Our panel customers use plug-in relays so that a 24 V controller can switch motors, heaters and valves. We want our own two-pole changeover relay for the square-base sockets they already have.

1. Volume is 500,000 a year. Works cost, bought parts included, should stay below 2.00 euros.
2. Two isolated changeover contacts each switch 10 A at 240 V AC, for 100,000 operations.
3. The coil runs on 24 V DC and draws at most 60 mA. At 20 °C the relay pulls in at 18 V or less, and it lets go when the current stops.
4. Contacts are insulated from coil and metalwork for 250 V: 3 mm through air, 4 mm over surfaces, 2,000 V test. Open contacts stand 500 V.
5. The socket takes eight flat blades, 4.75 x 0.51 mm, reaching 7.14 mm below its face. Two columns lie 22.2 mm apart. The rows, from front to rear, are normally closed, normally open, common and coil, spaced 6.35, 8.65 and 6.5 mm.
6. Blades also take push-on receptacles or soldered wire. With the body held, one blade stands an 80 N push and a 98 N pull (IEC 61210).
7. The socket's face ends 8 mm ahead of the front row and 2.5 mm behind the rear row, with 5 mm of free depth behind it. Two grooves, 2 mm wide and 7 mm deep, run front to rear, 5.55 mm either side of centre. The relay must not seat the wrong way round.
8. Room on the socket is 43 mm wide, 40 mm deep and 55 mm high. Only the blades hold the relay, so mass stays under 100 g.
9. Panel air reaches 55 °C and is dusty. Fitters must see from outside whether the contacts have moved. Plastics that carry mains parts must be UL 94 V-0.
10. We make small electrical components. We have no annealing furnace, and our dies can't coin bevels on thin edges.

# The design

**Where the contacts can stand**

The socket fixes the blades, so I start there. The normally closed (NC) and normally open (NO) rows are 6.35 mm apart at the front, with the coil row at the rear. A moving contact has to work between the two front rows.

One layout stands the coil upright with its armature on top. The contacts then sit about 22 mm above the floor, on posts cut from the 0.51 mm blade strip. A post 6.5 mm wide and 22 mm high has a stiffness of 3EI/L³ = 2.2 N/mm, so 0.35 N of contact force bends it 0.16 mm. That is half the overtravel I can afford.

I lay the coil down instead, above the floor, with the armature hanging at the front. The posts shrink to 6 mm and stiffen to about 110 N/mm. The leaves reach down from the armature to meet them.

The armature could turn on a pin. That adds a part and bored holes, and the pin's play becomes a second air gap in the magnetic path. I let the armature rock on the end of the steel frame. Two lugs locate it and the return spring holds it there. This also helps the 2.00 euro target.

**Moving two contacts on 50 mA**

At 60 mA the coil needs at least 400 ohms. The bobbin gives a winding room 15.2 mm long, between diameters of 10.1 and 22 mm. It takes 5,200 turns of 0.11 mm wire. The mean turn is 50.4 mm, which makes 262 m, and 0.0172 x 262 / 0.0095 = 475 ohms. The coil draws 50.5 mA and 1.2 W.

The armature swings 2.7 degrees. At the contacts, 29.2 mm below the hinge, that is 1.38 mm of travel. The open gap takes 0.74 mm. About 0.3 mm goes into the leaf's preload on the NC side, and a little over 0.3 mm is left as overtravel on the NO side for force and wear.

The spring pulls with 5 N at a lever of 3.9 mm, or 19.5 N·mm. Shared between two contacts at 29.2 mm, that is 0.33 N each. The NC contacts are the open stop, so the spring sets their force directly.

The core lies 14.7 mm below the hinge, so its gap at rest is 0.69 mm plus a 0.1 mm shim. At 18 V the coil gives 197 ampere-turns and 0.31 T in the gap. Over the 77 mm² flat of the core's head that pulls 3.0 N, or 44 N·mm, against the spring's 19.5. Allowing for leakage and losses in the steel, I estimate pull-in at about 14 V, still to be tested.

That flux, 24 µWb, sets the steel. Between core and frame the armature is narrowest at its lug slots: 11.2 x 1.5 mm carries 1.4 T. A 1 mm sheet would need 2.1 T and saturate. The 2 mm frame is narrowest beside the window for the spring tab, where 20.8 mm² carries 1.2 T. Doubling its thickness would add about 15 g and break the mass limit.

Relay iron only pays after annealing, and we have no furnace. I use DC01 sheet and a cold-headed C10C core, nickel plated, as formed. They hold more magnetism, so the shim matters. It is non-magnetic phosphor bronze and covers the whole core face. The core stops 0.1 mm behind the hinge edge, so that the shim lands flat.

**Keeping mains away from the steel**

The leaves are phosphor bronze, 5.5 x 0.3 mm, with about 15 mm free below their root and a rate near 1.06 N/mm. A 0.4 mm leaf would be 2.4 times as stiff, and every error in setting the posts would change the force that much more.

Both leaves are moulded into one block of V-0 glass-filled PBT, riveted to the armature. It holds them 4.5 mm off the armature's face, which gives 4.5 mm over the surface and 3.7 mm of air to the frame's lugs. Flexible leads of 0.6 mm² in PTFE join the leaves to the common blades. They loop over the top near the hinge, where the armature moves least.

The contacts are bought rivets, 4.76 mm across, with 0.5 mm of silver-nickel on copper. Solid silver-nickel heads 1.2 mm thick would use more than twice the silver, so the cost target rules them out.

**Eight blades in one floor**

Moulding the terminals into the base would mean loading four million inserts a year into the mould. I press them into finished bases instead. All three kinds share one blade and one thickness of C260 brass, tinned after stamping.

Each has shoulders above the 2.3 mm floor and a tongue lanced out below it. An 80 N push bears on the tongue's end, 2.2 x 0.51 mm, at 71 MPa. The tongue leans out 0.6 mm, so its root bends too: 80 x 0.6 = 48 N·mm gives about 500 MPa, which is above the yield point of hard C260. The push goes on the test list, and the tongue must be made wider if it folds. A 98 N pull bears on the shoulders. Inside their rounded corners 0.775 mm rests on the floor at each side, which gives 124 MPa. That is high for PBT, so it goes on the test list, and the shoulders must be widened if they sink in.

Turned round, the row pattern differs by only 0.15 mm at most, so the blades won't stop a wrong insertion. A lip at the rear of the base hangs 4.6 mm below the socket's face, in the 5 mm of free room. Turned round, it lands on the face when the blades have entered 2.5 mm. A lip of 3.5 mm would let them in 3.6 mm. Two crests enter the socket's grooves.

**Covering it and putting it together**

The cover is clear V-0 polycarbonate, so that the contacts can be seen. It snaps over a catch on each side of the base. A printed label on its top tells fitters to switch the mains off before plugging in. It lies to the rear, so that it doesn't hide the armature.

The bobbin is PA6-GF30, which carries only the 24 V coil. Clamped plainly between frame and core head, a long one would lift the core's shoulder off the frame and a short one would rattle. So it bears on the head with four crush ribs, moulded 0.15 mm too high, which take up an error of 0.1 mm either way.

Assembly runs in this order:
- Rivet the fixed contacts into their posts, press all eight terminals into the base and lance them.
- Stake the tags into the bobbin, then wind, solder and wrap the coil.
- Pass the core through bobbin and frame, press it home until its head has crushed the ribs and its shoulder meets the frame, and roll its end over.
- Slide this motor in from the rear, so that its tags enter the coil terminals' forks, and drive one thread-forming screw.
- Mould the carrier round the leaves, add the moving contacts, and rivet carrier and shim to the armature.
- Lower the leaves between the posts, swing the armature on to its lugs and hook on the spring.
- Solder tags and leads, set the gap by bending posts and pull-in by bending the spring tab, fit the cover and stick on its label.

**Against the brief**

1. Cost: not costed. Bought parts, material and labour must be added up before release. Copper contacts faced with silver-nickel, a hinge without a pin and one blade for all the terminals serve it.
2. 10 A and 100,000 operations: to be tested, with the heating of the bronze leaves and thin leads and the 0.33 N contact force watched. If they run too hot, the leaves need a better conductor and the leads more copper.
3. Coil current: met, 50.5 mA. Pull-in at 18 V: to be tested, estimate 14 V. Let-go: to be tested, because the steel isn't annealed. If the armature sticks, it needs a thicker shim.
4. Distances: met, 3.7 mm of air and 4.5 mm over the carrier. Voltage tests: to be done.
5. Blade sizes and pattern: met, 4.75 x 0.51 mm and 7.14 mm long, in columns 22.2 mm apart and rows spaced 6.35, 8.65 and 6.5 mm.
6. Push and pull: to be tested. The tips are bevelled in outline, but their thin edges are only tumbled, so receptacles may go on harder. The 2 mm solder hole must be tried with a receptacle's detent, and made smaller if that doesn't hold. It takes soldered wire; whether the blade stays tight in the heated base is to be tested.
7. Wrong way round: it can't seat. The blades still enter 2.5 mm, where touching the socket's clips could put 240 V on the 24 V wiring. The label on the cover tells fitters to switch the mains off first, because even the full 5 mm of free depth would let the blades enter 2.1 mm, and those farthest from the lip go deeper if the relay tips on it. Keeping turned blades off the clips: missed, as long as the clips' depth isn't known. It must be measured before release, with the relay tipped too. If the blades reach the clips, a further stop has to be worked out, which the model doesn't have. The frame's foot hangs 0.84 mm below the socket's face and clears its rear edge by 0.35 mm.
8. Size: met, 38.4 x 36.0 mm and 48.9 mm high. Mass: met, 88 g.
9. Visibility and V-0 plastics: met. Heat at 55 °C: to be tested. The cover has no gasket, so it keeps out coarse dust only. Fine dust stays open: the contacts must be tested in it, and the cover's joint and windows sealed if they fail.
10. No annealing and no coined edges: met.

The frame screw also needs a strip test before I set its torque.

design.py (build123d, millimetres) builds the pieces and their assembly, and ends with product, the parts list, where each made piece names the folder of its shop programs. Its other words: bodies: what moves as one, the first standing still; joins: how the copies of a body hold; joints: a tree, each at 0 in the pose drawn; flexible: thin and springy; stops: copies that meet at the end of a range; followers: pushed along until they touch; springs: their two ends; cables: drawn only; order: each copy with the way it comes from, and how far; show: about six seconds of the product at work; set: formed after fitting; part_of: the larger machine; in_place: wound, tied or threaded where it sits; limbs: a latch, tab or flap that bends as part of its piece; yearly: how many are made in a year; spec: the ratings, loads, sizes and flows of such a product; turn: leaves its place by turning.

FILE: design.py
"""Plug-in power relay: two changeover poles, 10 A at 240 V AC, coil 24 V DC.

It is drawn at rest: the return spring (5 N) seats the armature on the frame's end and holds each moving contact
on its normally closed (NC) contact with 0.33 N. From about 14 V the coil pulls the armature in; the leaves straighten, cross a
gap of 0.74 and bend 0.34 further on the normally open (NO) contacts, to 0.36 N. Two leads join the leaves to the common blades.
Before the cover goes on, gap and overtravel are set by bending the posts, and pull-in by bending the frame's tab.
"""
from math import cos, radians, sin, sqrt, tan

from build123d import *

# Names that end in _Y or _Z are places in the product; the blades' tips are at z = 0.

DRAFT, CORNER_R, SEAT_PLAY = 0.6, 0.3, 0.2
SIDES = (-1, 1)

# Blades: 4.8 x 0.5 quick-connect tabs with a solder hole, in the pattern of the 11-slot square relay socket
BLADE_W, BLADE_T, BLADE_L, BLADE_CHAMFER = 4.75, 0.51, 7.14, 1.1  # the tips' edges are only tumbled, not coined
BLADE_HOLE, BLADE_HOLE_Z = 2, 3.6
COLUMN = 11.1
NC_Y, NO_Y, COMMON_Y, COIL_Y = 10.85, 4.5, -4.15, -10.65
ROOT_W, POST_W, SHOULDER_W, SHOULDER_H, STEM_W = 5.6, 6.5, 7.9, 1.5, 4
LANCE_W, LANCE_L, LANCE_OUT = 2.2, 1.4, 0.6
EYE_D, EYE_Z = 1.4, 16
FORK_W, FORK_L, FORK_SLOT, FORK_R, FORK_Z = 2.2, 1.9, 0.8, 0.5, 21.8  # FORK_Z is the underside

# Base. It stands on the socket's face a blade's length above the tips. Only the rear lip, which hangs over the socket's edge,
# and two crests, which enter its barrier grooves, reach lower: they keep the relay from going in the wrong way round.
BASE_W, BASE_D, BASE_R, BASE_WALL = 34.8, 32.1, 2, 2
LIP_Z, BASE_TOP_Z = 2.5, 15.3  # the room behind the socket's face ends at 2.14
UNDER_Z, FLOOR_Z, SEAT_WALL = 8.7, 11, 1.8  # the floor's two faces
SLOT_PLAY, SLOT_GRIP, SLOT_LEAD = 0.15, 0.06, 0.25  # the slots are tight on the blades' faces, so the posts don't rock
RIB_T, CREST_Z, CREST_Y = 1.2, 1.5, -5
CREST_L, CREST_BEVEL = 7, 2.4
BOSS_W, BOSS_L, PILOT_D, PILOT_L, RELIEF_D = 7, 12.8, 3.1, 11, 3.8
CATCH_Z, CATCH_W, CATCH_H, CATCH_OUT = 9.5, 6, 2.1, 0.8

# Cover
COVER_W, COVER_D, COVER_H, COVER_WALL, COVER_R = 38.4, 35.7, 48.2, 1.6, 0.6
RIM_Z, SKIRT_H, SKIRT_R, BEVEL = 7.7, 10.5, 2.2, 3.8
CHANNEL_W, CHANNEL_H, CHANNEL_DEEP, CHANNEL_FLARE = 10.1, 28.6, 0.6, 1.2
PANEL_OUT = 0.3  # the wall stands out over the channel, so that it fills
GATE_PAD_D, GATE_PAD_H = 4.2, 0.4
LABEL_W, LABEL_D, LABEL_T, LABEL_Y = 30, 10, 0.1, -9  # behind the gate, so that the armature stays in view

# Frame, with its screw and the tab for the spring
FRAME_W, FRAME_T, FRAME_R, FRAME_K = 17.6, 2, 1, 0.38
FRAME_Y, FRAME_BOTTOM_Z, FRAME_TOP_Z = -13.5, 6.3, 46.2  # FRAME_Y is the inner face
SCREW_Z, SCREW_D, SCREW_L, SCREW_HEAD, SCREW_RIM, SCREW_TURN = 10.7, 3.5, 12, 6.5, 0.4, 42
RECESS_D, RECESS_W, RECESS_DEEP, COUNTERSINK = 4.2, 1, 2, 7.6
SCREW_HOLE, SCREW_PITCH = 4.8, 1.3
TAB_W, TAB_R, TAB_TOP_Z, STEM_TOP_Z = 3.2, 0.5, 51.2, 49
TAB_ROOT, TAB_RELIEF = 4.2, 1  # from the inner face
HINGE_Y, LUG_W, LUG_L = 6.5, 3, 2.3  # the frame's end

# Core and coil
CORE_Z, RING_D, RING_H, HOLLOW_D = 31.5, 7.6, 0.6, 4.6
HOLLOW_L, HOLLOW_CONE, HOLLOW_FLAT = 1.9, 1, 1.2
CORE_D, CORE_HEAD_D, CORE_HEAD_H, TENON_D = 8, 10.5, 1.7, 6.4
FLANGE_W, FLANGE_T, FLANGE_R, FLANGE_BOTTOM_Z, FLANGE_TOP_Z = 27.4, 1.8, 0.8, 15.7, 44.2
NOTCH_X, NOTCH_BOTTOM_Z, NOTCH_TOP_Z, WING_T = 9.7, 19.4, 23, 1
BORE_D, BARREL_D, CHEEK_D, CHEEK_T = 8.2, 10.1, 23.4, 1.2
CRUSH_W, CRUSH_SINK = 0.5, 0.4  # ribs under the core's head
WINDING_D, WRAP_T, WRAP_GAP = 22, 0.15, 0.3  # 5,200 turns of 0.11 wire give 475 ohms
TAG_T, TAG_Z = 0.6, 18
TAG_HEAD, TAG_POST_L, TAG_POST_H, TAG_STAKE, TAG_RECESS = 0.7, 1.6, 0.8, 0.3, 0.6

# Armature and carrier; depths are measured down from the hinge
SWING = 2.7  # the armature's angle at rest; pulled in, it lies flat on the frame's end and its shim on the core
SHIM_W, SHIM_T, SHIM_DOWN = 12, 0.1, 5.5
ARM_T, ARM_L, ARM_TIP_W, ARM_TAPER_L, EAR_H, HINGE_PLAY = 1.5, 20.7, 8, 8.5, 2.4, 0.2
TAIL_W, TAIL_H, NECK_H, NECK_UP = 4, 6.5, 1.6, 4
CARRIER_W, CARRIER_H, CARRIER_DOWN, CARRIER_SKIN, WEB_T = 30.6, 11, 8.7, 1.4, 1.9
STAND_OFF = 4.5  # from armature to leaf: over 4 of creepage, and over 3 of air to the lugs, for 250 V (IEC 61810-1)
RIVET_D, RIVET_HOLE, RIVET_HEAD, RIVET_HEAD_H, RIVET_BORE, RIVET_BORE_L = 2, 2.1, 4, 1, 1.2, 1.5
RIVET_X, RIVET_DOWN, CLINCH_D, CLINCH_H = 3.5, 8, 3, 0.5

# Leaves and contacts
LEAF_W, LEAF_T, LEAF_R, CRANK_ANGLE, LEAF_TIP_L = 5.5, 0.3, 1, 35, 5
LEAF_EYE_DOWN, KEY_D, KEY_PITCH = 0.5, 1.5, 5
CONTACT_Z, CONTACT_D, CONTACT_H, DOME_H, SHANK_D, UPSET_D, UPSET_H = 17, 4.76, 1.2, 0.35, 2.4, 3.4, 0.6

# Return spring. Each open hook slips sideways on to a neck, which is narrower than its bore and thinner than its gap
SPRING_D, SPRING_WIRE, SPRING_PITCH, SPRING_COILS, HOOK_GAP, NECK_W = 4.1, 0.5, 0.55, 9, 2.3, 2

# Sizes that follow
SEAT_W, SEAT_Z = FRAME_W + 2 * SEAT_PLAY, FRAME_BOTTOM_Z - SEAT_PLAY
WINDOW_W, WINDOW_H, WINDOW_Z = CATCH_W + 4 * SEAT_PLAY, CATCH_H + 2 * SEAT_PLAY, CATCH_Z - SEAT_PLAY
TOP_LEG_H = FRAME_TOP_Z - CORE_Z
BOBBIN_L = HINGE_Y - SHIM_T - CORE_HEAD_H - FRAME_Y
WINDING_L = BOBBIN_L - FLANGE_T - CHEEK_T
FORK_BEND_Z = FORK_Z - FORK_R
GRIP = SHIM_T + ARM_T + WEB_T
RIVETS = [(s * RIVET_X, -RIVET_DOWN) for s in SIDES]
KEYS = [s * KEY_PITCH / 2 - CARRIER_DOWN for s in SIDES]
BEND_L = radians(90) * (FRAME_R + FRAME_K * FRAME_T)
TAB_STEM_L, TAB_L = STEM_TOP_Z - FRAME_TOP_Z - FRAME_R, TAB_TOP_Z - FRAME_TOP_Z - FRAME_R
TAB_HALF = [(NECK_W / 2, 0), (NECK_W / 2, TAB_STEM_L), (TAB_W / 2, TAB_STEM_L + CORNER_R), (TAB_W / 2, TAB_L)]
TAB_OUTLINE = TAB_HALF + [(-x, y) for x, y in reversed(TAB_HALF)]
TAB_WINDOW_W, TAB_WINDOW_L = TAB_W + 2 * FRAME_T, TAB_RELIEF + BEND_L + TAB_L + FRAME_T
LEAF_Y = NC_Y - BLADE_T / 2 - 2 * CONTACT_H - LEAF_T / 2
HINGE = Pos(0, HINGE_Y, FRAME_TOP_Z) * Rot(SWING, 0, 0)
CONTACT = HINGE.inverse() * Pos(0, LEAF_Y, CONTACT_Z)
LEAF_ROOT_Y = ARM_T + STAND_OFF + LEAF_T / 2
# The spring's hooks bear on the far corners of the necks of the frame's tab and the armature's tail
HOOK_BORE = SPRING_D - 2 * SPRING_WIRE
HOOK_REACH = SPRING_D / 2 - sqrt(HOOK_BORE ** 2 - NECK_W ** 2) / 2
FRAME_HOOK = Vector(0, FRAME_Y + TAB_ROOT + FRAME_R, STEM_TOP_Z - SPRING_WIRE / 2)
ARM_HOOK = (HINGE * Pos(0, ARM_T, NECK_UP)).position
SPRING_WAY = (ARM_HOOK - FRAME_HOOK).normalized()
SPRING_FROM, SPRING_TO = FRAME_HOOK - HOOK_REACH * SPRING_WAY, ARM_HOOK + HOOK_REACH * SPRING_WAY
SPRING_L = (SPRING_TO - SPRING_FROM).length
ALONG_Y = Rot(-90, 0, 0)
UP = (Align.CENTER, Align.MIN)


def make_cover():
    """Origin in the middle of the rim. The bevelled corners stand on the base."""
    with BuildPart() as cover:
        for inset, skirt_h, mode in ((0, SKIRT_H, Mode.ADD), (COVER_WALL, BASE_TOP_Z - RIM_Z, Mode.SUBTRACT)):
            width, depth = COVER_W - 2 * inset, COVER_D - 2 * inset
            with BuildSketch():
                RectangleRounded(width, depth, SKIRT_R - inset)
            extrude(amount=skirt_h, taper=DRAFT, mode=mode)
            with BuildSketch() as plan:
                Rectangle(width, depth)
                chamfer(plan.vertices(), BEVEL - 2 * inset * tan(radians(22.5)))
                fillet(plan.vertices(), 2 * COVER_R)
            extrude(amount=COVER_H - inset, taper=DRAFT, mode=mode)
            fillet(cover.faces().sort_by_distance((0, 0, COVER_H - inset))[0].edges(), COVER_R)
        # Channel that passes the core's rolled end, with a flared mouth
        for face, step, edge, mode in ((0, PANEL_OUT, PANEL_OUT, Mode.ADD), (COVER_WALL, CHANNEL_DEEP, 0, Mode.SUBTRACT)):
            with BuildSketch(), Locations((0, -COVER_D / 2 + face - step)):
                Rectangle(CHANNEL_W + 2 * edge, COVER_WALL, align=UP)
            extrude(amount=CHANNEL_H + edge, taper=DRAFT, mode=mode)
        mouth = cover.edges().group_by(Axis.Z)[0].filter_by(Axis.Y).sort_by_distance((0, 0, 0))[:2]
        fillet(mouth, CHANNEL_FLARE)
        # Windows for the catches
        with BuildSketch(Plane.YZ), Locations((0, WINDOW_Z - RIM_Z)):
            Rectangle(WINDOW_W, WINDOW_H, align=UP)
        extrude(amount=COVER_W, both=True, mode=Mode.SUBTRACT)
        # Pad under the gate
        with BuildSketch(Plane.XY.offset(COVER_H - COVER_WALL)):
            Circle(GATE_PAD_D / 2)
        extrude(amount=-GATE_PAD_H, taper=45)
    return cover.part


def make_warning_label():
    """It lies on top of the cover."""
    with BuildPart() as label:
        with BuildSketch():
            RectangleRounded(LABEL_W, LABEL_D, 1)
        extrude(amount=LABEL_T)
    return label.part


def make_base():
    """Origin in the middle, level with the catches' undersides."""
    top, floor, under, face = (z - CATCH_Z for z in (BASE_TOP_Z, FLOOR_Z, UNDER_Z, BLADE_L))
    with BuildPart() as base:
        for way, height in ((1, top), (-1, CATCH_Z - LIP_Z)):
            with BuildSketch(Plane(origin=(0, 0, 0), z_dir=(0, 0, way))):
                RectangleRounded(BASE_W, BASE_D, BASE_R)
            extrude(amount=height, taper=DRAFT)
        # The face that stands on the socket, open to the front and both sides
        with BuildSketch(Plane.XY.offset(face)), Locations((0, BASE_WALL - BASE_D / 2)):
            Rectangle(2 * BASE_W, BASE_D, align=UP)
        extrude(amount=LIP_Z - BLADE_L, taper=-DRAFT, mode=Mode.SUBTRACT)
        # Cored from both sides, leaving a wall behind the frame's seat; a barrier stands inside each column
        for level, height in ((floor, top - floor), (under, face - under)):
            with BuildSketch(Plane.XY.offset(level)) as room:
                Rectangle(BASE_W - 2 * BASE_WALL, BASE_D - 2 * BASE_WALL - 2 * SEAT_PLAY)
                with Locations((0, FRAME_Y)):
                    Rectangle(SEAT_W + 2 * SEAT_WALL, 2 * SEAT_WALL, mode=Mode.SUBTRACT)
                fillet(room.vertices(), 0.5)
            extrude(amount=height, taper=-DRAFT, mode=Mode.SUBTRACT)
            fillet(base.faces().filter_by(Plane.XY).sort_by_distance((0, 0, level))[0].edges(), CORNER_R)
            with BuildSketch(Plane.XY.offset(level)), Locations([(s * COLUMN / 2, FRAME_Y + SEAT_WALL / 2) for s in SIDES]):
                Rectangle(RIB_T, BASE_D / 2 - FRAME_Y - BASE_WALL, align=UP)
            extrude(amount=height, taper=DRAFT)
        # Crests of the lower barriers
        with BuildSketch(Plane.XY.offset(under)), Locations([(s * COLUMN / 2, CREST_Y) for s in SIDES]):
            Rectangle(RIB_T, CREST_L)
        extrude(amount=CREST_Z - UNDER_Z, taper=DRAFT)
        chamfer(base.edges().group_by(Axis.Z)[0].filter_by(Axis.X), CREST_BEVEL)
        fillet(base.edges().group_by(Axis.Z)[0].filter_by(Axis.Y), 0.45)
        # Screw boss, above and below the floor
        for level, way in ((floor, 1), (under, -1)):
            with BuildSketch(Plane.XY.offset(level)), Locations((0, FRAME_Y)):
                Rectangle(BOSS_W, BOSS_L, align=UP)
            extrude(amount=SCREW_Z - CATCH_Z + way * BOSS_W / 2 - level, taper=DRAFT)
            crown = base.faces(Select.LAST).filter_by(Plane.XY).sort_by_distance((0, FRAME_Y + BOSS_L / 2, level + way * BOSS_W))[0]
            fillet(crown.edges().filter_by(Axis.Y), BOSS_W / 2 - 0.5 if way > 0 else 1.2)
        # Seat of the frame
        seat = Plane.XZ.offset(-FRAME_Y)
        with BuildSketch(seat), Locations((0, SEAT_Z - CATCH_Z)):
            Rectangle(SEAT_W, BASE_TOP_Z, align=UP)
        extrude(amount=BASE_D / 2, mode=Mode.SUBTRACT)
        # Pilot hole for the screw's 30 degree thread; its first pitch is relieved, so that the boss's mouth isn't spread
        for d, depth in ((PILOT_D, PILOT_L), (RELIEF_D, SCREW_PITCH)):
            with BuildSketch(seat), Locations((0, SCREW_Z - CATCH_Z)):
                Circle(d / 2)
            extrude(amount=-depth, taper=DRAFT, mode=Mode.SUBTRACT)
        # Slots for the blades, with a lead-in on their long sides
        half = (BLADE_T - SLOT_GRIP) / 2
        side = [(half, under), (half, floor - 2 * SLOT_LEAD), (half + SLOT_LEAD, floor)]
        with BuildSketch(*[Plane.YZ.offset(s * COLUMN) for s in SIDES]), Locations([(y, 0) for y in (NC_Y, NO_Y, COMMON_Y, COIL_Y)]):
            Polygon(*side, *[(-y, z) for y, z in reversed(side)], align=None)
        extrude(amount=(ROOT_W + SLOT_PLAY) / 2, both=True, mode=Mode.SUBTRACT)
        # Catches for the cover
        with BuildSketch(Plane.XZ):
            root, tip = BASE_W / 2 - 0.1, BASE_W / 2 + CATCH_OUT
            Polygon((root, 0), (tip, 0), (tip, 0.4), (root, CATCH_H), align=None)
            mirror(about=Plane.YZ)
        extrude(amount=CATCH_W / 2, both=True)
    return base.part


def terminal_outline(kind):
    """A terminal as stamped, from the blade's tip upward. It ends at the bend of a fork ("coil"), in an eye ("common") or in a post ("contact")."""
    top, width, hole = {"coil": (FORK_BEND_Z - FORK_R, STEM_W, None), "common": (EYE_Z, STEM_W, EYE_D), "contact": (CONTACT_Z, POST_W, SHANK_D)}[kind]
    with BuildSketch() as outline:
        with Locations((0, BLADE_L)):
            Rectangle(ROOT_W, FLOOR_Z - BLADE_L, align=UP)
        fillet(outline.vertices().group_by(Axis.Y)[0], CORNER_R)
        Rectangle(BLADE_W, BLADE_L, align=UP)
        chamfer(outline.vertices().group_by(Axis.Y)[0], BLADE_CHAMFER)
        with Locations((0, FLOOR_Z)):
            Rectangle(SHOULDER_W, SHOULDER_H, align=UP)
            Rectangle(width, top - FLOOR_Z, align=UP)
        with Locations((0, top)):
            if hole:
                Circle(width / 2)
                Circle(hole / 2, mode=Mode.SUBTRACT)
            else:
                fillet(outline.vertices().group_by(Axis.Y)[-1], CORNER_R)
                Rectangle(FORK_W, FORK_R, align=UP)
        fillet([v for v in outline.vertices() if v.Y < FLOOR_Z + 2 * SHOULDER_H and abs(v.X) > (POST_W + CORNER_R) / 2], CORNER_R)
        with Locations((0, BLADE_HOLE_Z)):
            Circle(BLADE_HOLE / 2, mode=Mode.SUBTRACT)
    return outline.sketch


def fork_outline():
    """The coil terminal's two tines, from the end of its bend."""
    with BuildSketch() as fork:
        Rectangle(FORK_W, FORK_L, align=UP)
        with Locations((0, CORNER_R)):
            Rectangle(FORK_SLOT, FORK_L, align=UP, mode=Mode.SUBTRACT)
        fillet(fork.vertices().group_by(Axis.Y)[-1], CORNER_R)
    return fork.sketch


def make_terminal(kind, staked=True):
    """The shoulders stand on the floor and take a pull. Under the floor a tongue is lanced through the whole thickness; its end takes a push."""
    with BuildPart() as terminal:
        with BuildSketch(Plane.XZ):
            add(terminal_outline(kind))
        extrude(amount=BLADE_T / 2, both=True)
        for out, mode in ((0, Mode.SUBTRACT), (LANCE_OUT, Mode.ADD)) if staked else ():
            with BuildSketch(Plane.YZ), Locations((-BLADE_T / 2, UNDER_Z - LANCE_L)):
                Polygon((0, 0), (BLADE_T, 0), (BLADE_T + out, LANCE_L), (out, LANCE_L), align=None)
            extrude(amount=LANCE_W / 2, both=True, mode=mode)
    return terminal.part


def make_coil_terminal(staked=True):
    """Its fork is bent back into the bobbin's notch, where it straddles the tag."""
    bend_y = -BLADE_T / 2 - FORK_R
    with BuildPart() as terminal:
        add(make_terminal("coil", staked))
        with BuildSketch(Plane.XY.offset(FORK_BEND_Z)):
            Rectangle(FORK_W, BLADE_T)
        revolve(axis=Axis((0, bend_y, FORK_BEND_Z), (1, 0, 0)), revolution_arc=90)
        with BuildSketch(Plane.XY.offset(FORK_Z)), Locations((0, bend_y)):
            add(fork_outline(), rotation=180)
        extrude(amount=BLADE_T)
    return terminal.part


def make_common_terminal():
    return make_terminal("common")


def make_contact_terminal():
    return make_terminal("contact")


def make_frame():
    """Origin on the inner face, on the core's axis."""
    under, length = TOP_LEG_H - FRAME_T, HINGE_Y - FRAME_Y
    with BuildPart() as frame:
        with BuildSketch(Plane.YZ) as side:
            with Locations((-FRAME_T, FRAME_BOTTOM_Z - CORE_Z)):
                Rectangle(FRAME_T, FRAME_TOP_Z - FRAME_BOTTOM_Z, align=Align.MIN)
            with Locations((0, under)):
                Rectangle(length + LUG_L, FRAME_T, align=Align.MIN)
            fillet(side.vertices().sort_by_distance((0, under))[0], FRAME_R)
            fillet(side.vertices().sort_by_distance((-FRAME_T, TOP_LEG_H))[0], FRAME_R + FRAME_T)
        extrude(amount=FRAME_W / 2, both=True)
        # Hinge edge between two lugs, and the window that is punched round the tab
        with BuildSketch(Plane.XY.offset(under)):
            with Locations((0, length)):
                Rectangle(FRAME_W - 2 * LUG_W, LUG_L, align=UP)
            with Locations((0, TAB_ROOT - TAB_RELIEF)):
                RectangleRounded(TAB_WINDOW_W, TAB_WINDOW_L, TAB_R, align=UP)
                Rectangle(NECK_W, TAB_RELIEF, align=UP, mode=Mode.SUBTRACT)
        extrude(amount=FRAME_T, mode=Mode.SUBTRACT)
        # Spring tab, bent up: a neck for the hook, and a head that keeps it on
        with BuildSketch(Plane.XZ.offset(-TAB_ROOT)), Locations((0, under)):
            Rectangle(NECK_W, FRAME_T, align=UP)
        revolve(axis=Axis((0, TAB_ROOT, TOP_LEG_H + FRAME_R), (1, 0, 0)), revolution_arc=90)
        with BuildSketch(Plane.XZ.offset(-TAB_ROOT - FRAME_R)) as tab:
            with Locations((0, TOP_LEG_H + FRAME_R)):
                Polygon(*TAB_OUTLINE, align=None)
            fillet(tab.vertices().group_by(Axis.Y)[-1], TAB_R)
        extrude(amount=-FRAME_T)
        with Locations(Plane.XZ.offset(FRAME_T)):
            Hole(TENON_D / 2, FRAME_T)
            with Locations((0, SCREW_Z - CORE_Z)):
                CounterSinkHole(SCREW_HOLE / 2, COUNTERSINK / 2, FRAME_T, 90)
    return frame.part


def make_core():
    """Along z from the shoulder. The hollow tenon is rolled over behind the frame."""
    length, end = BOBBIN_L + CORE_HEAD_H, -FRAME_T - RING_H
    floor = end + HOLLOW_L + HOLLOW_CONE
    with BuildPart() as core:
        with BuildSketch(Plane.XZ) as half:
            Polygon((0, floor), (HOLLOW_FLAT / 2, floor), (HOLLOW_D / 2, end + HOLLOW_L), (HOLLOW_D / 2, end), (RING_D / 2, end),
                    (RING_D / 2, -FRAME_T), (TENON_D / 2, -FRAME_T), (TENON_D / 2, 0), (CORE_D / 2, 0), (CORE_D / 2, BOBBIN_L),
                    (CORE_HEAD_D / 2, BOBBIN_L), (CORE_HEAD_D / 2, length), (0, length), align=None)
            fillet(half.vertices().group_by(Axis.Y)[0], RING_H - 0.1)
            fillet(half.vertices().group_by(Axis.X)[-1], CORNER_R)
        revolve(axis=Axis.Z)
    return core.part


def winding_room():
    """Side view of the room between the bobbin's flanges, which opens toward both jaws of the mould."""
    reach = FLANGE_W
    slope, rear, front = reach * tan(radians(DRAFT)), FLANGE_T, FLANGE_T + WINDING_L
    return [(rear, 0), (rear - slope, -reach), (front + slope, -reach), (front, 0), (front + slope, reach), (rear - slope, reach)]

def make_bobbin():
    """Along y from the face that lies on the frame."""
    under = TOP_LEG_H - FRAME_T - SEAT_PLAY
    with BuildPart() as bobbin:
        with BuildSketch(Plane.XZ) as flange:
            with Locations((0, FLANGE_BOTTOM_Z - CORE_Z)):
                Rectangle(FLANGE_W, FLANGE_TOP_Z - FLANGE_BOTTOM_Z, align=UP)
            fillet(flange.vertices(), FLANGE_R)
            # Notches and slits for the tags
            for s in SIDES:
                with Locations((s * FLANGE_W / 2, NOTCH_BOTTOM_Z - CORE_Z)):
                    Rectangle(FLANGE_W - 2 * NOTCH_X, NOTCH_TOP_Z - NOTCH_BOTTOM_Z, align=UP, mode=Mode.SUBTRACT)
                with Locations((s * COLUMN, TAG_Z - CORE_Z)):
                    Rectangle(TAG_T - SLOT_GRIP, NOTCH_TOP_Z - TAG_Z, align=UP, mode=Mode.SUBTRACT)
        extrude(amount=-FLANGE_T)
        with BuildSketch(Plane.XZ.offset(-BOBBIN_L)):
            Circle(CHEEK_D / 2)
        extrude(amount=CHEEK_T)
        with BuildSketch(Plane.YZ):
            Polygon(*winding_room(), align=None)
        extrude(amount=FLANGE_W, both=True, mode=Mode.SUBTRACT)
        # The lower corners are thinner, so that the tags' stakes lie clear of the wire
        with BuildSketch(Plane.XZ.offset(TAG_RECESS - FLANGE_T)), Locations([(s * FLANGE_W / 2, FLANGE_BOTTOM_Z - CORE_Z) for s in SIDES]):
            Rectangle(FLANGE_W - 2 * NOTCH_X, NOTCH_TOP_Z - FLANGE_BOTTOM_Z, align=UP)
        extrude(amount=-TAG_RECESS, mode=Mode.SUBTRACT)
        # Two wings flank the frame and keep the bobbin from turning; each runs on as a rib between frame and tag
        with BuildSketch(Plane.XZ) as wings:
            with Locations((SEAT_W / 2, NOTCH_TOP_Z - CORE_Z)):
                Rectangle((FLANGE_W - SEAT_W) / 2, FLANGE_TOP_Z - NOTCH_TOP_Z, align=Align.MIN)
            with Locations((SEAT_W / 2, NOTCH_BOTTOM_Z - CORE_Z)):
                Rectangle(NOTCH_X - SEAT_W / 2, NOTCH_TOP_Z - NOTCH_BOTTOM_Z, align=Align.MIN)
            fillet(wings.vertices().group_by(Axis.Y)[-1].sort_by(Axis.X)[-1], FLANGE_R)
            mirror(about=Plane.YZ)
        extrude(amount=WING_T)
        fillet(bobbin.edges().group_by(Axis.Y)[0], CORNER_R)
        # Room for the frame's bend and top leg
        with BuildSketch(Plane.YZ):
            Polygon((0, under - FRAME_R), (FRAME_R, under), (FLANGE_T, under), (FLANGE_T, TOP_LEG_H), (0, TOP_LEG_H), align=None)
        extrude(amount=SEAT_W / 2, both=True, mode=Mode.SUBTRACT)
        with BuildSketch(Plane.XZ):
            Circle(BARREL_D / 2)
        extrude(amount=-BOBBIN_L)
        for way in SIDES:
            with BuildSketch(Plane.XZ.offset(-BOBBIN_L / 2)):
                Circle(BORE_D / 2)
            extrude(amount=BOBBIN_L / 2, dir=(0, way, 0), taper=-DRAFT, mode=Mode.SUBTRACT)
        # Under the core's head the end is sunk round four crush ribs. They are drawn as crushed, and moulded 0.15 higher
        with BuildSketch(Plane.XZ.offset(-BOBBIN_L)):
            Circle(CORE_HEAD_D / 2 + SEAT_PLAY)
            for turn in (0, 90):
                Rectangle(2 * CORE_HEAD_D, CRUSH_W, rotation=turn, mode=Mode.SUBTRACT)
        extrude(amount=CRUSH_SINK, mode=Mode.SUBTRACT)
    return bobbin.part


def make_tube(outer, inner, length):
    with BuildPart() as tube:
        with BuildSketch():
            Circle(outer / 2)
            Circle(inner / 2, mode=Mode.SUBTRACT)
        extrude(amount=length)
    return tube.part


def make_winding():
    return make_tube(WINDING_D, BARREL_D, WINDING_L)


def make_coil_wrap():
    return make_tube(WINDING_D + 2 * WRAP_T, WINDING_D, WINDING_L - WRAP_GAP)


def make_bobbin_tag(staked=True):
    """The root goes into the flange up to its head, and is staked. The post for the wire's end points rearward, so nothing stands in the winding's way."""
    height, front = NOTCH_TOP_Z - TAG_Z, FLANGE_T - SEAT_PLAY
    with BuildPart() as tag:
        with BuildSketch(Plane.YZ) as outline:
            Rectangle(front, height, align=Align.MIN)
            with Locations((-TAG_HEAD, -TAG_T)):
                Rectangle(TAG_HEAD, height + TAG_T, align=Align.MIN)
            with Locations((-TAG_HEAD - TAG_POST_L, NOTCH_BOTTOM_Z - TAG_Z)):
                Rectangle(TAG_POST_L, TAG_POST_H, align=Align.MIN)
            fillet([v for v in outline.vertices() if v.X < 0 or v.X > 0 < v.Y], CORNER_R)
        extrude(amount=TAG_T / 2, both=True)
        for face, mode in ((1, Mode.ADD), (-1, Mode.SUBTRACT)) if staked else ():
            with BuildSketch(Plane.YZ.offset(face * TAG_T / 2)), Locations((FLANGE_T - TAG_RECESS, 0)):
                Rectangle(TAG_RECESS - SEAT_PLAY, NOTCH_BOTTOM_Z - TAG_Z, align=Align.MIN)
            extrude(amount=TAG_STAKE, mode=mode)
    return tag.part


def make_armature():
    """Origin on the hinge line. Its ears hang on the frame's lugs; the spring hooks round the neck of its tail. It tapers away from the leaves."""
    half = [(ARM_TIP_W / 2, -ARM_L), (FRAME_W / 2, ARM_TAPER_L - ARM_L), (FRAME_W / 2, EAR_H)]
    with BuildPart() as armature:
        with BuildSketch(Plane.XZ) as outline:
            Polygon(*half, *[(-x, z) for x, z in reversed(half)], align=None)
            Rectangle(TAIL_W, TAIL_H, align=UP)
            fillet([v for v in outline.vertices() if abs(v.X) > TAIL_W / 2 + CORNER_R or v.Y > EAR_H + 1], 0.75)
            with Locations([(s * FRAME_W / 2, -FRAME_T / 2 - HINGE_PLAY) for s in SIDES]):
                Rectangle(2 * (LUG_W + HINGE_PLAY), FRAME_T + 2 * HINGE_PLAY, mode=Mode.SUBTRACT)
            with Locations([(s * (NECK_W + TAIL_W) / 2, NECK_UP) for s in SIDES]):
                SlotOverall(TAIL_W, NECK_H, mode=Mode.SUBTRACT)
            with Locations(RIVETS):
                Circle(RIVET_HOLE / 2, mode=Mode.SUBTRACT)
        extrude(amount=-ARM_T)
    return armature.part


def make_residual_shim():
    """Origin on the hinge line. Non-magnetic; it covers the core's whole face, so that the armature lets go when the current stops."""
    with BuildPart() as shim:
        with BuildSketch(Plane.XZ) as outline:
            with Locations((0, -TOP_LEG_H)):
                Rectangle(SHIM_W, TOP_LEG_H - SHIM_DOWN, align=UP)
                fillet(outline.vertices().group_by(Axis.Y)[-1], 1)
                Circle(SHIM_W / 2)
            with Locations(RIVETS):
                Circle(RIVET_HOLE / 2, mode=Mode.SUBTRACT)
        extrude(amount=SHIM_T)
    return shim.part


def carrier_pocket():
    """The room for the rivets' heads, between the leaves."""
    with BuildPart() as pocket:
        with BuildSketch(Plane.XZ.offset(-ARM_T - WEB_T)), Locations((0, -CARRIER_DOWN)):
            RectangleRounded(2 * (COLUMN - CARRIER_SKIN) - LEAF_W - CORNER_R, CARRIER_H - 2 * CARRIER_SKIN, 1)
        extrude(amount=-STAND_OFF, taper=-DRAFT)
    return pocket.part


def make_carrier_block():
    """Origin on the hinge line. It is moulded round the roots of both leaves and through their key holes; its foot is riveted to the armature."""
    with BuildPart() as block:
        for width, height in ((CARRIER_W, LEAF_T + CARRIER_SKIN), (CARRIER_W, -CARRIER_SKIN), (FRAME_W, -STAND_OFF)):
            with BuildSketch(Plane.XZ.offset(-ARM_T - STAND_OFF)), Locations((0, -CARRIER_DOWN)):
                RectangleRounded(width, CARRIER_H, 1)
            extrude(amount=-height, taper=DRAFT)
        add(carrier_pocket(), mode=Mode.SUBTRACT)
        with Locations(Plane.XZ), Locations(RIVETS):
            Hole(RIVET_HOLE / 2)
        with Locations([(s * COLUMN, 0, 0) for s in SIDES]):
            add(make_leaf(), mode=Mode.SUBTRACT)
    return block.part


def leaf_corners():
    """Middle line of a leaf as (y, z) from the hinge: eye, the two bends of the crank, contact."""
    knee = (CONTACT * Pos(0, 0, LEAF_TIP_L)).position
    rise = (LEAF_ROOT_Y - knee.Y) / tan(radians(CRANK_ANGLE))
    return [(LEAF_ROOT_Y, -LEAF_EYE_DOWN), (LEAF_ROOT_Y, knee.Z + rise), (knee.Y, knee.Z), (CONTACT.position.Y, CONTACT.position.Z)]


def make_leaf():
    """Origin on the hinge line. The crank brings the tip between the fixed contacts."""
    eye = Pos(0, LEAF_ROOT_Y, -LEAF_EYE_DOWN)
    with BuildPart() as leaf:
        with BuildSketch(Plane.YZ):
            with BuildLine():
                FilletPolyline(*leaf_corners(), radius=LEAF_R + LEAF_T / 2)
            trace(line_width=LEAF_T)
        extrude(amount=LEAF_W / 2, both=True)
        with Locations(eye * ALONG_Y, CONTACT * ALONG_Y):
            Cylinder(LEAF_W / 2, LEAF_T)
        keys = [(Pos(0, LEAF_ROOT_Y, z), KEY_D) for z in KEYS]
        for place, d in ((eye, EYE_D), *keys, (CONTACT, SHANK_D)):
            with Locations(place * ALONG_Y):
                Hole(d / 2, LEAF_T)
    return leaf.part


def contact_head():
    """Half section of a domed contact head, standing on y = 0."""
    with BuildSketch() as head:
        with BuildLine():
            Polyline((0, CONTACT_H), (0, 0), (CONTACT_D / 2, 0), (CONTACT_D / 2, CONTACT_H - DOME_H))
            TangentArc((0, CONTACT_H), (CONTACT_D / 2, CONTACT_H - DOME_H), tangent=(1, 0))
        make_face()
    return head.sketch


def make_fixed_contact():
    """Along z from the middle of the post; the tail is upset behind it."""
    with BuildPart() as contact:
        with BuildSketch(Plane.XZ) as half:
            with Locations((0, BLADE_T / 2)):
                add(contact_head())
            Rectangle(SHANK_D / 2, BLADE_T, align=(Align.MIN, Align.CENTER))
            with Locations((0, -BLADE_T / 2)):
                Rectangle(UPSET_D / 2, UPSET_H, align=(Align.MIN, Align.MAX))
            fillet(half.vertices().group_by(Axis.Y)[0].sort_by(Axis.X)[-1], 0.3)
        revolve(axis=Axis.Z)
    return contact.part


def make_moving_contact():
    """Along z from the middle of the leaf; the tail, whose end is silver alloy too, is coined into the second face."""
    with BuildPart() as contact:
        with BuildSketch(Plane.XZ):
            with Locations((0, LEAF_T / 2)):
                add(contact_head())
            mirror(about=Plane.XZ)
            Rectangle(SHANK_D / 2, LEAF_T, align=(Align.MIN, Align.CENTER))
        revolve(axis=Axis.Z)
    return contact.part


def make_return_spring():
    return make_tube(SPRING_D, HOOK_BORE, SPRING_L)


def make_frame_screw():
    """Along -z from the top of the head."""
    cone = SCREW_RIM + (SCREW_HEAD - SCREW_D) / 2
    with BuildPart() as screw:
        with BuildSketch(Plane.XZ) as half:
            Polygon((0, 0), (0, -SCREW_L), (1, -SCREW_L), (SCREW_D / 2, SCREW_PITCH - SCREW_L), (SCREW_D / 2, -cone),
                    (SCREW_HEAD / 2, -SCREW_RIM), (SCREW_HEAD / 2, 0), align=None)
            fillet(half.vertices().group_by(Axis.Y)[-1].sort_by(Axis.X)[-1], 0.25)
        revolve(axis=Axis.Z)
        for plane in (Plane.XZ, Plane.YZ):
            with BuildSketch(plane):
                Polygon((-RECESS_D / 2, 0), (-RECESS_W / 2, -RECESS_DEEP), (RECESS_W / 2, -RECESS_DEEP), (RECESS_D / 2, 0), align=None)
            extrude(amount=RECESS_W / 2, both=True, mode=Mode.SUBTRACT)
        with BuildSketch():
            RegularPolygon(RECESS_D / 4, 4, major_radius=False)
        extrude(amount=-RECESS_DEEP, taper=15, mode=Mode.SUBTRACT)
    return screw.part


def make_carrier_rivet():
    """As set, along -z from under the head. Only the hollow end is rolled over, so the shank doesn't swell in the plastic."""
    end = -GRIP - CLINCH_H
    with BuildPart() as rivet:
        with BuildSketch(Plane.XZ) as half:
            Polygon((0, RIVET_HEAD_H), (0, RIVET_BORE_L + end), (RIVET_BORE / 2, RIVET_BORE_L + end), (RIVET_BORE / 2, end), (CLINCH_D / 2, end),
                    (CLINCH_D / 2, -GRIP), (RIVET_D / 2, -GRIP), (RIVET_D / 2, 0), (RIVET_HEAD / 2, 0), (RIVET_HEAD / 2, RIVET_HEAD_H), align=None)
            fillet(half.vertices().group_by(Axis.Y)[0], CORNER_R)
            fillet(half.vertices().group_by(Axis.Y)[-1].sort_by(Axis.X)[-1], 2 * CORNER_R)
        revolve(axis=Axis.Z)
    return rivet.part


COIL = Pos(0, FRAME_Y, CORE_Z)
SCREW_Y = FRAME_Y - FRAME_T + (COUNTERSINK - SCREW_HEAD) / 2 - SCREW_RIM

if __name__ == "__main__":
    contact_terminal, common_terminal, coil_terminal = make_contact_terminal(), make_common_terminal(), make_coil_terminal()
    fixed_contact, moving_contact, leaf, tag = make_fixed_contact(), make_moving_contact(), make_leaf(), make_bobbin_tag()
    assembly = Compound(children=[
        Pos(0, 0, CATCH_Z) * make_base(),  # Base-1
        *[Pos(s * COLUMN, y, 0) * contact_terminal for y in (NC_Y, NO_Y) for s in SIDES],  # Contact terminal
        *[Pos(s * COLUMN, y, CONTACT_Z) * Rot(turn, 0, 0) * fixed_contact for y, turn in ((NC_Y, 90), (NO_Y, -90)) for s in SIDES],  # Fixed contact
        *[Pos(s * COLUMN, COMMON_Y, 0) * common_terminal for s in SIDES],  # Common terminal
        *[Pos(s * COLUMN, COIL_Y, 0) * coil_terminal for s in SIDES],  # Coil terminal
        COIL * make_frame(),  # Frame-1
        COIL * ALONG_Y * make_core(),  # Core-1
        COIL * make_bobbin(),  # Bobbin-1
        COIL * Pos(0, FLANGE_T, 0) * ALONG_Y * make_winding(),  # Winding-1
        COIL * Pos(0, FLANGE_T + WRAP_GAP, 0) * ALONG_Y * make_coil_wrap(),  # Coil wrap-1
        *[Pos(s * COLUMN, FRAME_Y, TAG_Z) * tag for s in SIDES],  # Bobbin tag
        HINGE * make_armature(),  # Armature-1
        HINGE * make_carrier_block(),  # Carrier block-1
        HINGE * make_residual_shim(),  # Residual shim-1
        *[HINGE * Pos(x, ARM_T + WEB_T, z) * ALONG_Y * make_carrier_rivet() for x, z in RIVETS],  # Carrier rivet
        *[HINGE * Pos(s * COLUMN, 0, 0) * leaf for s in SIDES],  # Leaf
        *[Pos(s * COLUMN, LEAF_Y, CONTACT_Z) * ALONG_Y * moving_contact for s in SIDES],  # Moving contact
        Plane(SPRING_FROM, x_dir=(1, 0, 0), z_dir=SPRING_WAY).location * make_return_spring(),  # Return spring-1
        Pos(0, SCREW_Y, SCREW_Z) * Rot(90, 0, SCREW_TURN) * make_frame_screw(),  # Frame screw-1
        Pos(0, 0, RIM_Z) * make_cover(),  # Cover-1
        Pos(0, LABEL_Y, RIM_Z + COVER_H) * make_warning_label(),  # Warning label-1
    ])


def copies(name, count):
    return [f"{name}-{n + 1}" for n in range(count)]


def on_armature(x, y, z):
    return list((HINGE * Pos(x, y, z)).position)


POLES = {1: -1, 2: 1}
OUTWARD = [0, cos(radians(SWING)), sin(radians(SWING))]
INWARD = [-v for v in OUTWARD]
CLAMP_DOWN = CARRIER_DOWN + CARRIER_H / 2
TERMINALS = copies("Contact terminal", 4) + copies("Common terminal", 2) + copies("Coil terminal", 2)

product = {
    "name": "Plug-in power relay, two changeover poles, 24 V DC",
    "yearly": 500000,
    "pieces": {
        "Cover": {"folder": "cover", "material": "PC V0", "finish": "clear"},
        "Warning label": {"bought": "self-adhesive polyester label 30 x 10 x 0.1, printed: SWITCH MAINS OFF BEFORE PLUGGING IN",
                          "material": "PET", "finish": "#f2c500 plastic", "grams": 0.04},
        "Base": {"folder": "base", "material": "PBT-GF30 V0", "finish": "black plastic"},
        "Contact terminal": {"folder": "contact_terminal", "material": "brass C260", "finish": "tin", "set": True},
        "Common terminal": {"folder": "common_terminal", "material": "brass C260", "finish": "tin", "set": True},
        "Coil terminal": {"folder": "coil_terminal", "material": "brass C260", "finish": "tin", "set": True},
        "Fixed contact": {"bought": "bimetal contact rivet, 0.5 of AgNi10 on copper, head 4.76 x 1.2, shank 2.4 x 1.7",
                          "material": "silver-nickel on copper", "finish": "silver", "grams": 0.25, "set": True},
        "Moving contact": {"bought": "trimetal contact rivet, AgNi10 on both ends of a copper core (0.5 on each face as set), head 4.76 x 1.2, shank 2.4 x 4.4",
                           "material": "silver-nickel on copper", "finish": "silver", "grams": 0.36, "set": True},
        "Frame": {"folder": "frame", "material": "steel DC01", "finish": "nickel"},
        "Core": {"folder": "core", "material": "cold-heading steel C10C", "finish": "nickel", "set": True},
        "Bobbin": {"folder": "bobbin", "material": "PA6-GF30", "finish": "#858a66 plastic"},
        "Bobbin tag": {"folder": "bobbin_tag", "material": "brass C260", "finish": "brass", "set": True},
        "Armature": {"folder": "armature", "material": "steel DC01", "finish": "nickel"},
        "Carrier block": {"folder": "carrier_block", "material": "PBT-GF30 V0", "finish": "black plastic"},
        "Leaf": {"folder": "leaf", "material": "phosphor bronze", "finish": "phosphor bronze", "flexible": True},
        "Residual shim": {"folder": "residual_shim", "material": "phosphor bronze", "finish": "phosphor bronze"},
        "Return spring": {"folder": "return_spring", "material": "stainless steel 304", "finish": "stainless steel"},
        "Winding": {"bought": "enamelled copper wire 0.11, 5200 turns: coil 24 V 1.2 W, 475 ohms", "material": "copper", "finish": "copper", "grams": 23},
        "Coil wrap": {"bought": "polyester insulating tape 0.05, class B, three layers", "material": "PET", "finish": "#d9d6c0 plastic", "grams": 0.2},
        "Carrier rivet": {"bought": "semi-tubular pan head rivet DIN 6791, 2 x 5", "material": "steel", "finish": "zinc steel", "grams": 0.2, "set": True},
        "Frame screw": {"bought": "countersunk thread-forming screw 3.5 x 12, cross recess", "material": "steel", "finish": "zinc steel", "grams": 0.9,
                        "threads": [{"male": True, "d": SCREW_D, "pitch": -SCREW_PITCH, "from": [0, 0, -2], "to": [0, 0, -SCREW_L]}]},
    },
    "bodies": {
        "base": ["Base-1"],
        "armature": ["Armature-1", "Residual shim-1", "Carrier block-1", *copies("Carrier rivet", 2), *copies("Leaf", 2), *copies("Moving contact", 2)],
    },
    "joins": [
        *[[terminal, "Base-1", "stake"] for terminal in TERMINALS],
        *[[f"Fixed contact-{n}", f"Contact terminal-{n}", "stake"] for n in range(1, 5)],
        *[[f"Moving contact-{n}", f"Leaf-{n}", "stake"] for n in POLES],
        *[[f"Bobbin tag-{n}", "Bobbin-1", "stake"] for n in POLES],
        *[[f"Bobbin tag-{n}", f"Coil terminal-{n}", "solder"] for n in POLES],  # soft solder, by iron; it fills the fork
        ["Core-1", "Frame-1", "stake"],
        *[["Carrier block-1", f"Leaf-{n}", "overmould"] for n in POLES],
        *[[rivet, "Residual shim-1", "stake"] for rivet in copies("Carrier rivet", 2)],
        ["Winding-1", "Bobbin-1", "linked"],
        ["Coil wrap-1", "Winding-1", "glue"],  # self-adhesive
        ["Cover-1", "Base-1", "snap"],
        ["Warning label-1", "Cover-1", "glue"],  # self-adhesive
    ],
    # There is no pin: the spring holds the armature on the frame's edge, and the coil's pull drives it
    "joints": [{"name": "pull-in", "type": "hinge", "on": "base", "moves": "armature", "at": on_armature(0, 0, 0), "axis": [-1, 0, 0], "range": [0, SWING]}],
    "stops": [*[{"joint": "pull-in", "at": 0, "between": [f"Moving contact-{n}", f"Fixed contact-{n}"]} for n in POLES],
              {"joint": "pull-in", "at": SWING, "between": ["Residual shim-1", "Core-1"]}],
    "limbs": [{"name": f"leaf {n}", "of": f"Leaf-{n}", "box": [[-LEAF_W, -2, -FRAME_TOP_Z], [LEAF_W, LEAF_ROOT_Y + 1, -CLAMP_DOWN]],
               "at": on_armature(s * COLUMN, LEAF_ROOT_Y, -CLAMP_DOWN), "axis": [1, 0, 0], "range": [0, 3], "with": [f"Moving contact-{n}"]} for n, s in POLES.items()],
    "followers": [{"joint": f"leaf {n}", "between": [f"Moving contact-{n}", f"Fixed contact-{n + 2}"], "toward": -1} for n in POLES],
    "springs": [{"copy": "Return spring-1", "from": ["base", list(SPRING_FROM)], "to": ["armature", list(SPRING_TO)]}],
    "cables": [
        # Flexible leads of 0.6 mm2 in PTFE for 600 V, soldered on the outer face of each leaf's eye and in its common terminal's
        *[{"d": 1.6, "finish": "black rubber", "through": [
            ["armature", on_armature(s * COLUMN, LEAF_ROOT_Y + LEAF_T, -LEAF_EYE_DOWN), [0, 0.6, 0.8]],
            ["base", [s * 11.4, 9, 51.2], [0, -1, 0]],
            ["base", [s * 13.8, -2, CORE_Z], [0, 0, -1]],
            ["base", [s * COLUMN, COMMON_Y, EYE_Z], [0, -0.7, -0.7]]]} for s in SIDES],
        *[{"d": 0.3, "finish": "copper", "through": [
            ["base", [s * WINDING_D / 2 * cos(radians(50)), FRAME_Y + FLANGE_T + WRAP_GAP / 2, CORE_Z - WINDING_D / 2 * sin(radians(50))], [s, 0.1, -1]],
            ["base", [s * (COLUMN - 0.8), FRAME_Y + FLANGE_T / 2, NOTCH_BOTTOM_Z + TAG_POST_H], [0, -1, 0]],
            ["base", [s * COLUMN, FRAME_Y - TAG_HEAD - TAG_POST_L / 2, NOTCH_BOTTOM_Z + TAG_POST_H / 2], [s, -1, 0]]]} for s in SIDES],
    ],

    "order": [
        {"put": ["Base-1"]},
        *[step for n in range(1, 5) for step in (
            {"group": f"post {n}", "steps": [{"put": [f"Contact terminal-{n}"]},
                                             {"put": [f"Fixed contact-{n}"], "from": [0, -1 if n < 3 else 1, 0], "travel": 6}]},
            {"put": [f"@post {n}"], "from": [0, 0, 1], "travel": 25})],
        {"put": TERMINALS[4:], "from": [0, 0, 1], "travel": 25},
        {"group": "motor", "steps": [
            {"put": ["Frame-1"]},
            {"group": "coil", "steps": [
                {"put": ["Bobbin-1"]},
                {"put": copies("Bobbin tag", 2), "from": [0, -1, 0], "travel": 8},
                {"put": ["Winding-1"], "in_place": "wound"},
                {"put": ["Coil wrap-1"], "in_place": "wound"}]},
            {"put": ["@coil"], "from": [0, 1, 0], "travel": 30},
            {"put": ["Core-1"], "from": [0, 1, 0], "travel": 30}]},
        {"put": ["@motor"], "from": [0, -1, 0], "travel": 30},
        {"put": ["Frame screw-1"], "from": [0, -1, 0], "travel": 14},
        {"group": "clapper", "steps": [
            {"put": copies("Leaf", 2)},
            {"put": ["Carrier block-1"], "from": INWARD, "travel": 10},  # moulded round the leaves
            {"put": copies("Moving contact", 2), "from": [0, 1, 0], "travel": 8},
            {"put": ["Armature-1"], "from": INWARD, "travel": 5},
            {"put": ["Residual shim-1"], "from": INWARD, "travel": 5},
            {"put": copies("Carrier rivet", 2), "from": OUTWARD, "travel": 12}]},
        # The leaves go down between the posts, and the armature is swung back on to the lugs
        {"put": ["@clapper"], "turn": {"at": [0, LEAF_Y, CONTACT_Z], "axis": [-1, 0, 0], "angle": 5.5}, "path": [[0, 0, 6], [0, 12, 0]]},
        {"put": ["Return spring-1"], "from": [1, 0, 0], "travel": 6},  # stretched, and hooked on
        {"put": ["Cover-1"], "from": [0, 0, 1], "travel": 50},
        {"put": ["Warning label-1"], "from": [0, 0, 1], "travel": 20},
    ],
    "show": [{"move": {"pull-in": angle}, "seconds": seconds} for _ in range(2) for angle, seconds in ((SWING, 0.5), (SWING, 1), (0, 0.5), (0, 1))],

    # In use it sits in a socket inside a panel, whose fuses protect coil and contacts
    "part_of": "control panel",
    # Volts and watts are the coil's; each pole also switches 10 A at 240 V AC
    # The loads are a receptacle's push and pull on one blade, with the body held (IEC 61210)
    "spec": {"size": [COVER_W, COVER_D + PANEL_OUT, RIM_Z + COVER_H + LABEL_T], "grams": 88, "volts": 24, "watts": 1.2,
             "loads": [{"on": "Contact terminal-1", "newtons": 80, "way": [0, 0, 1], "at": [-COLUMN, NC_Y, 0]},
                       {"on": "Coil terminal-1", "newtons": 98, "way": [0, 0, -1], "at": [-COLUMN, COIL_Y, 0]}]},
}
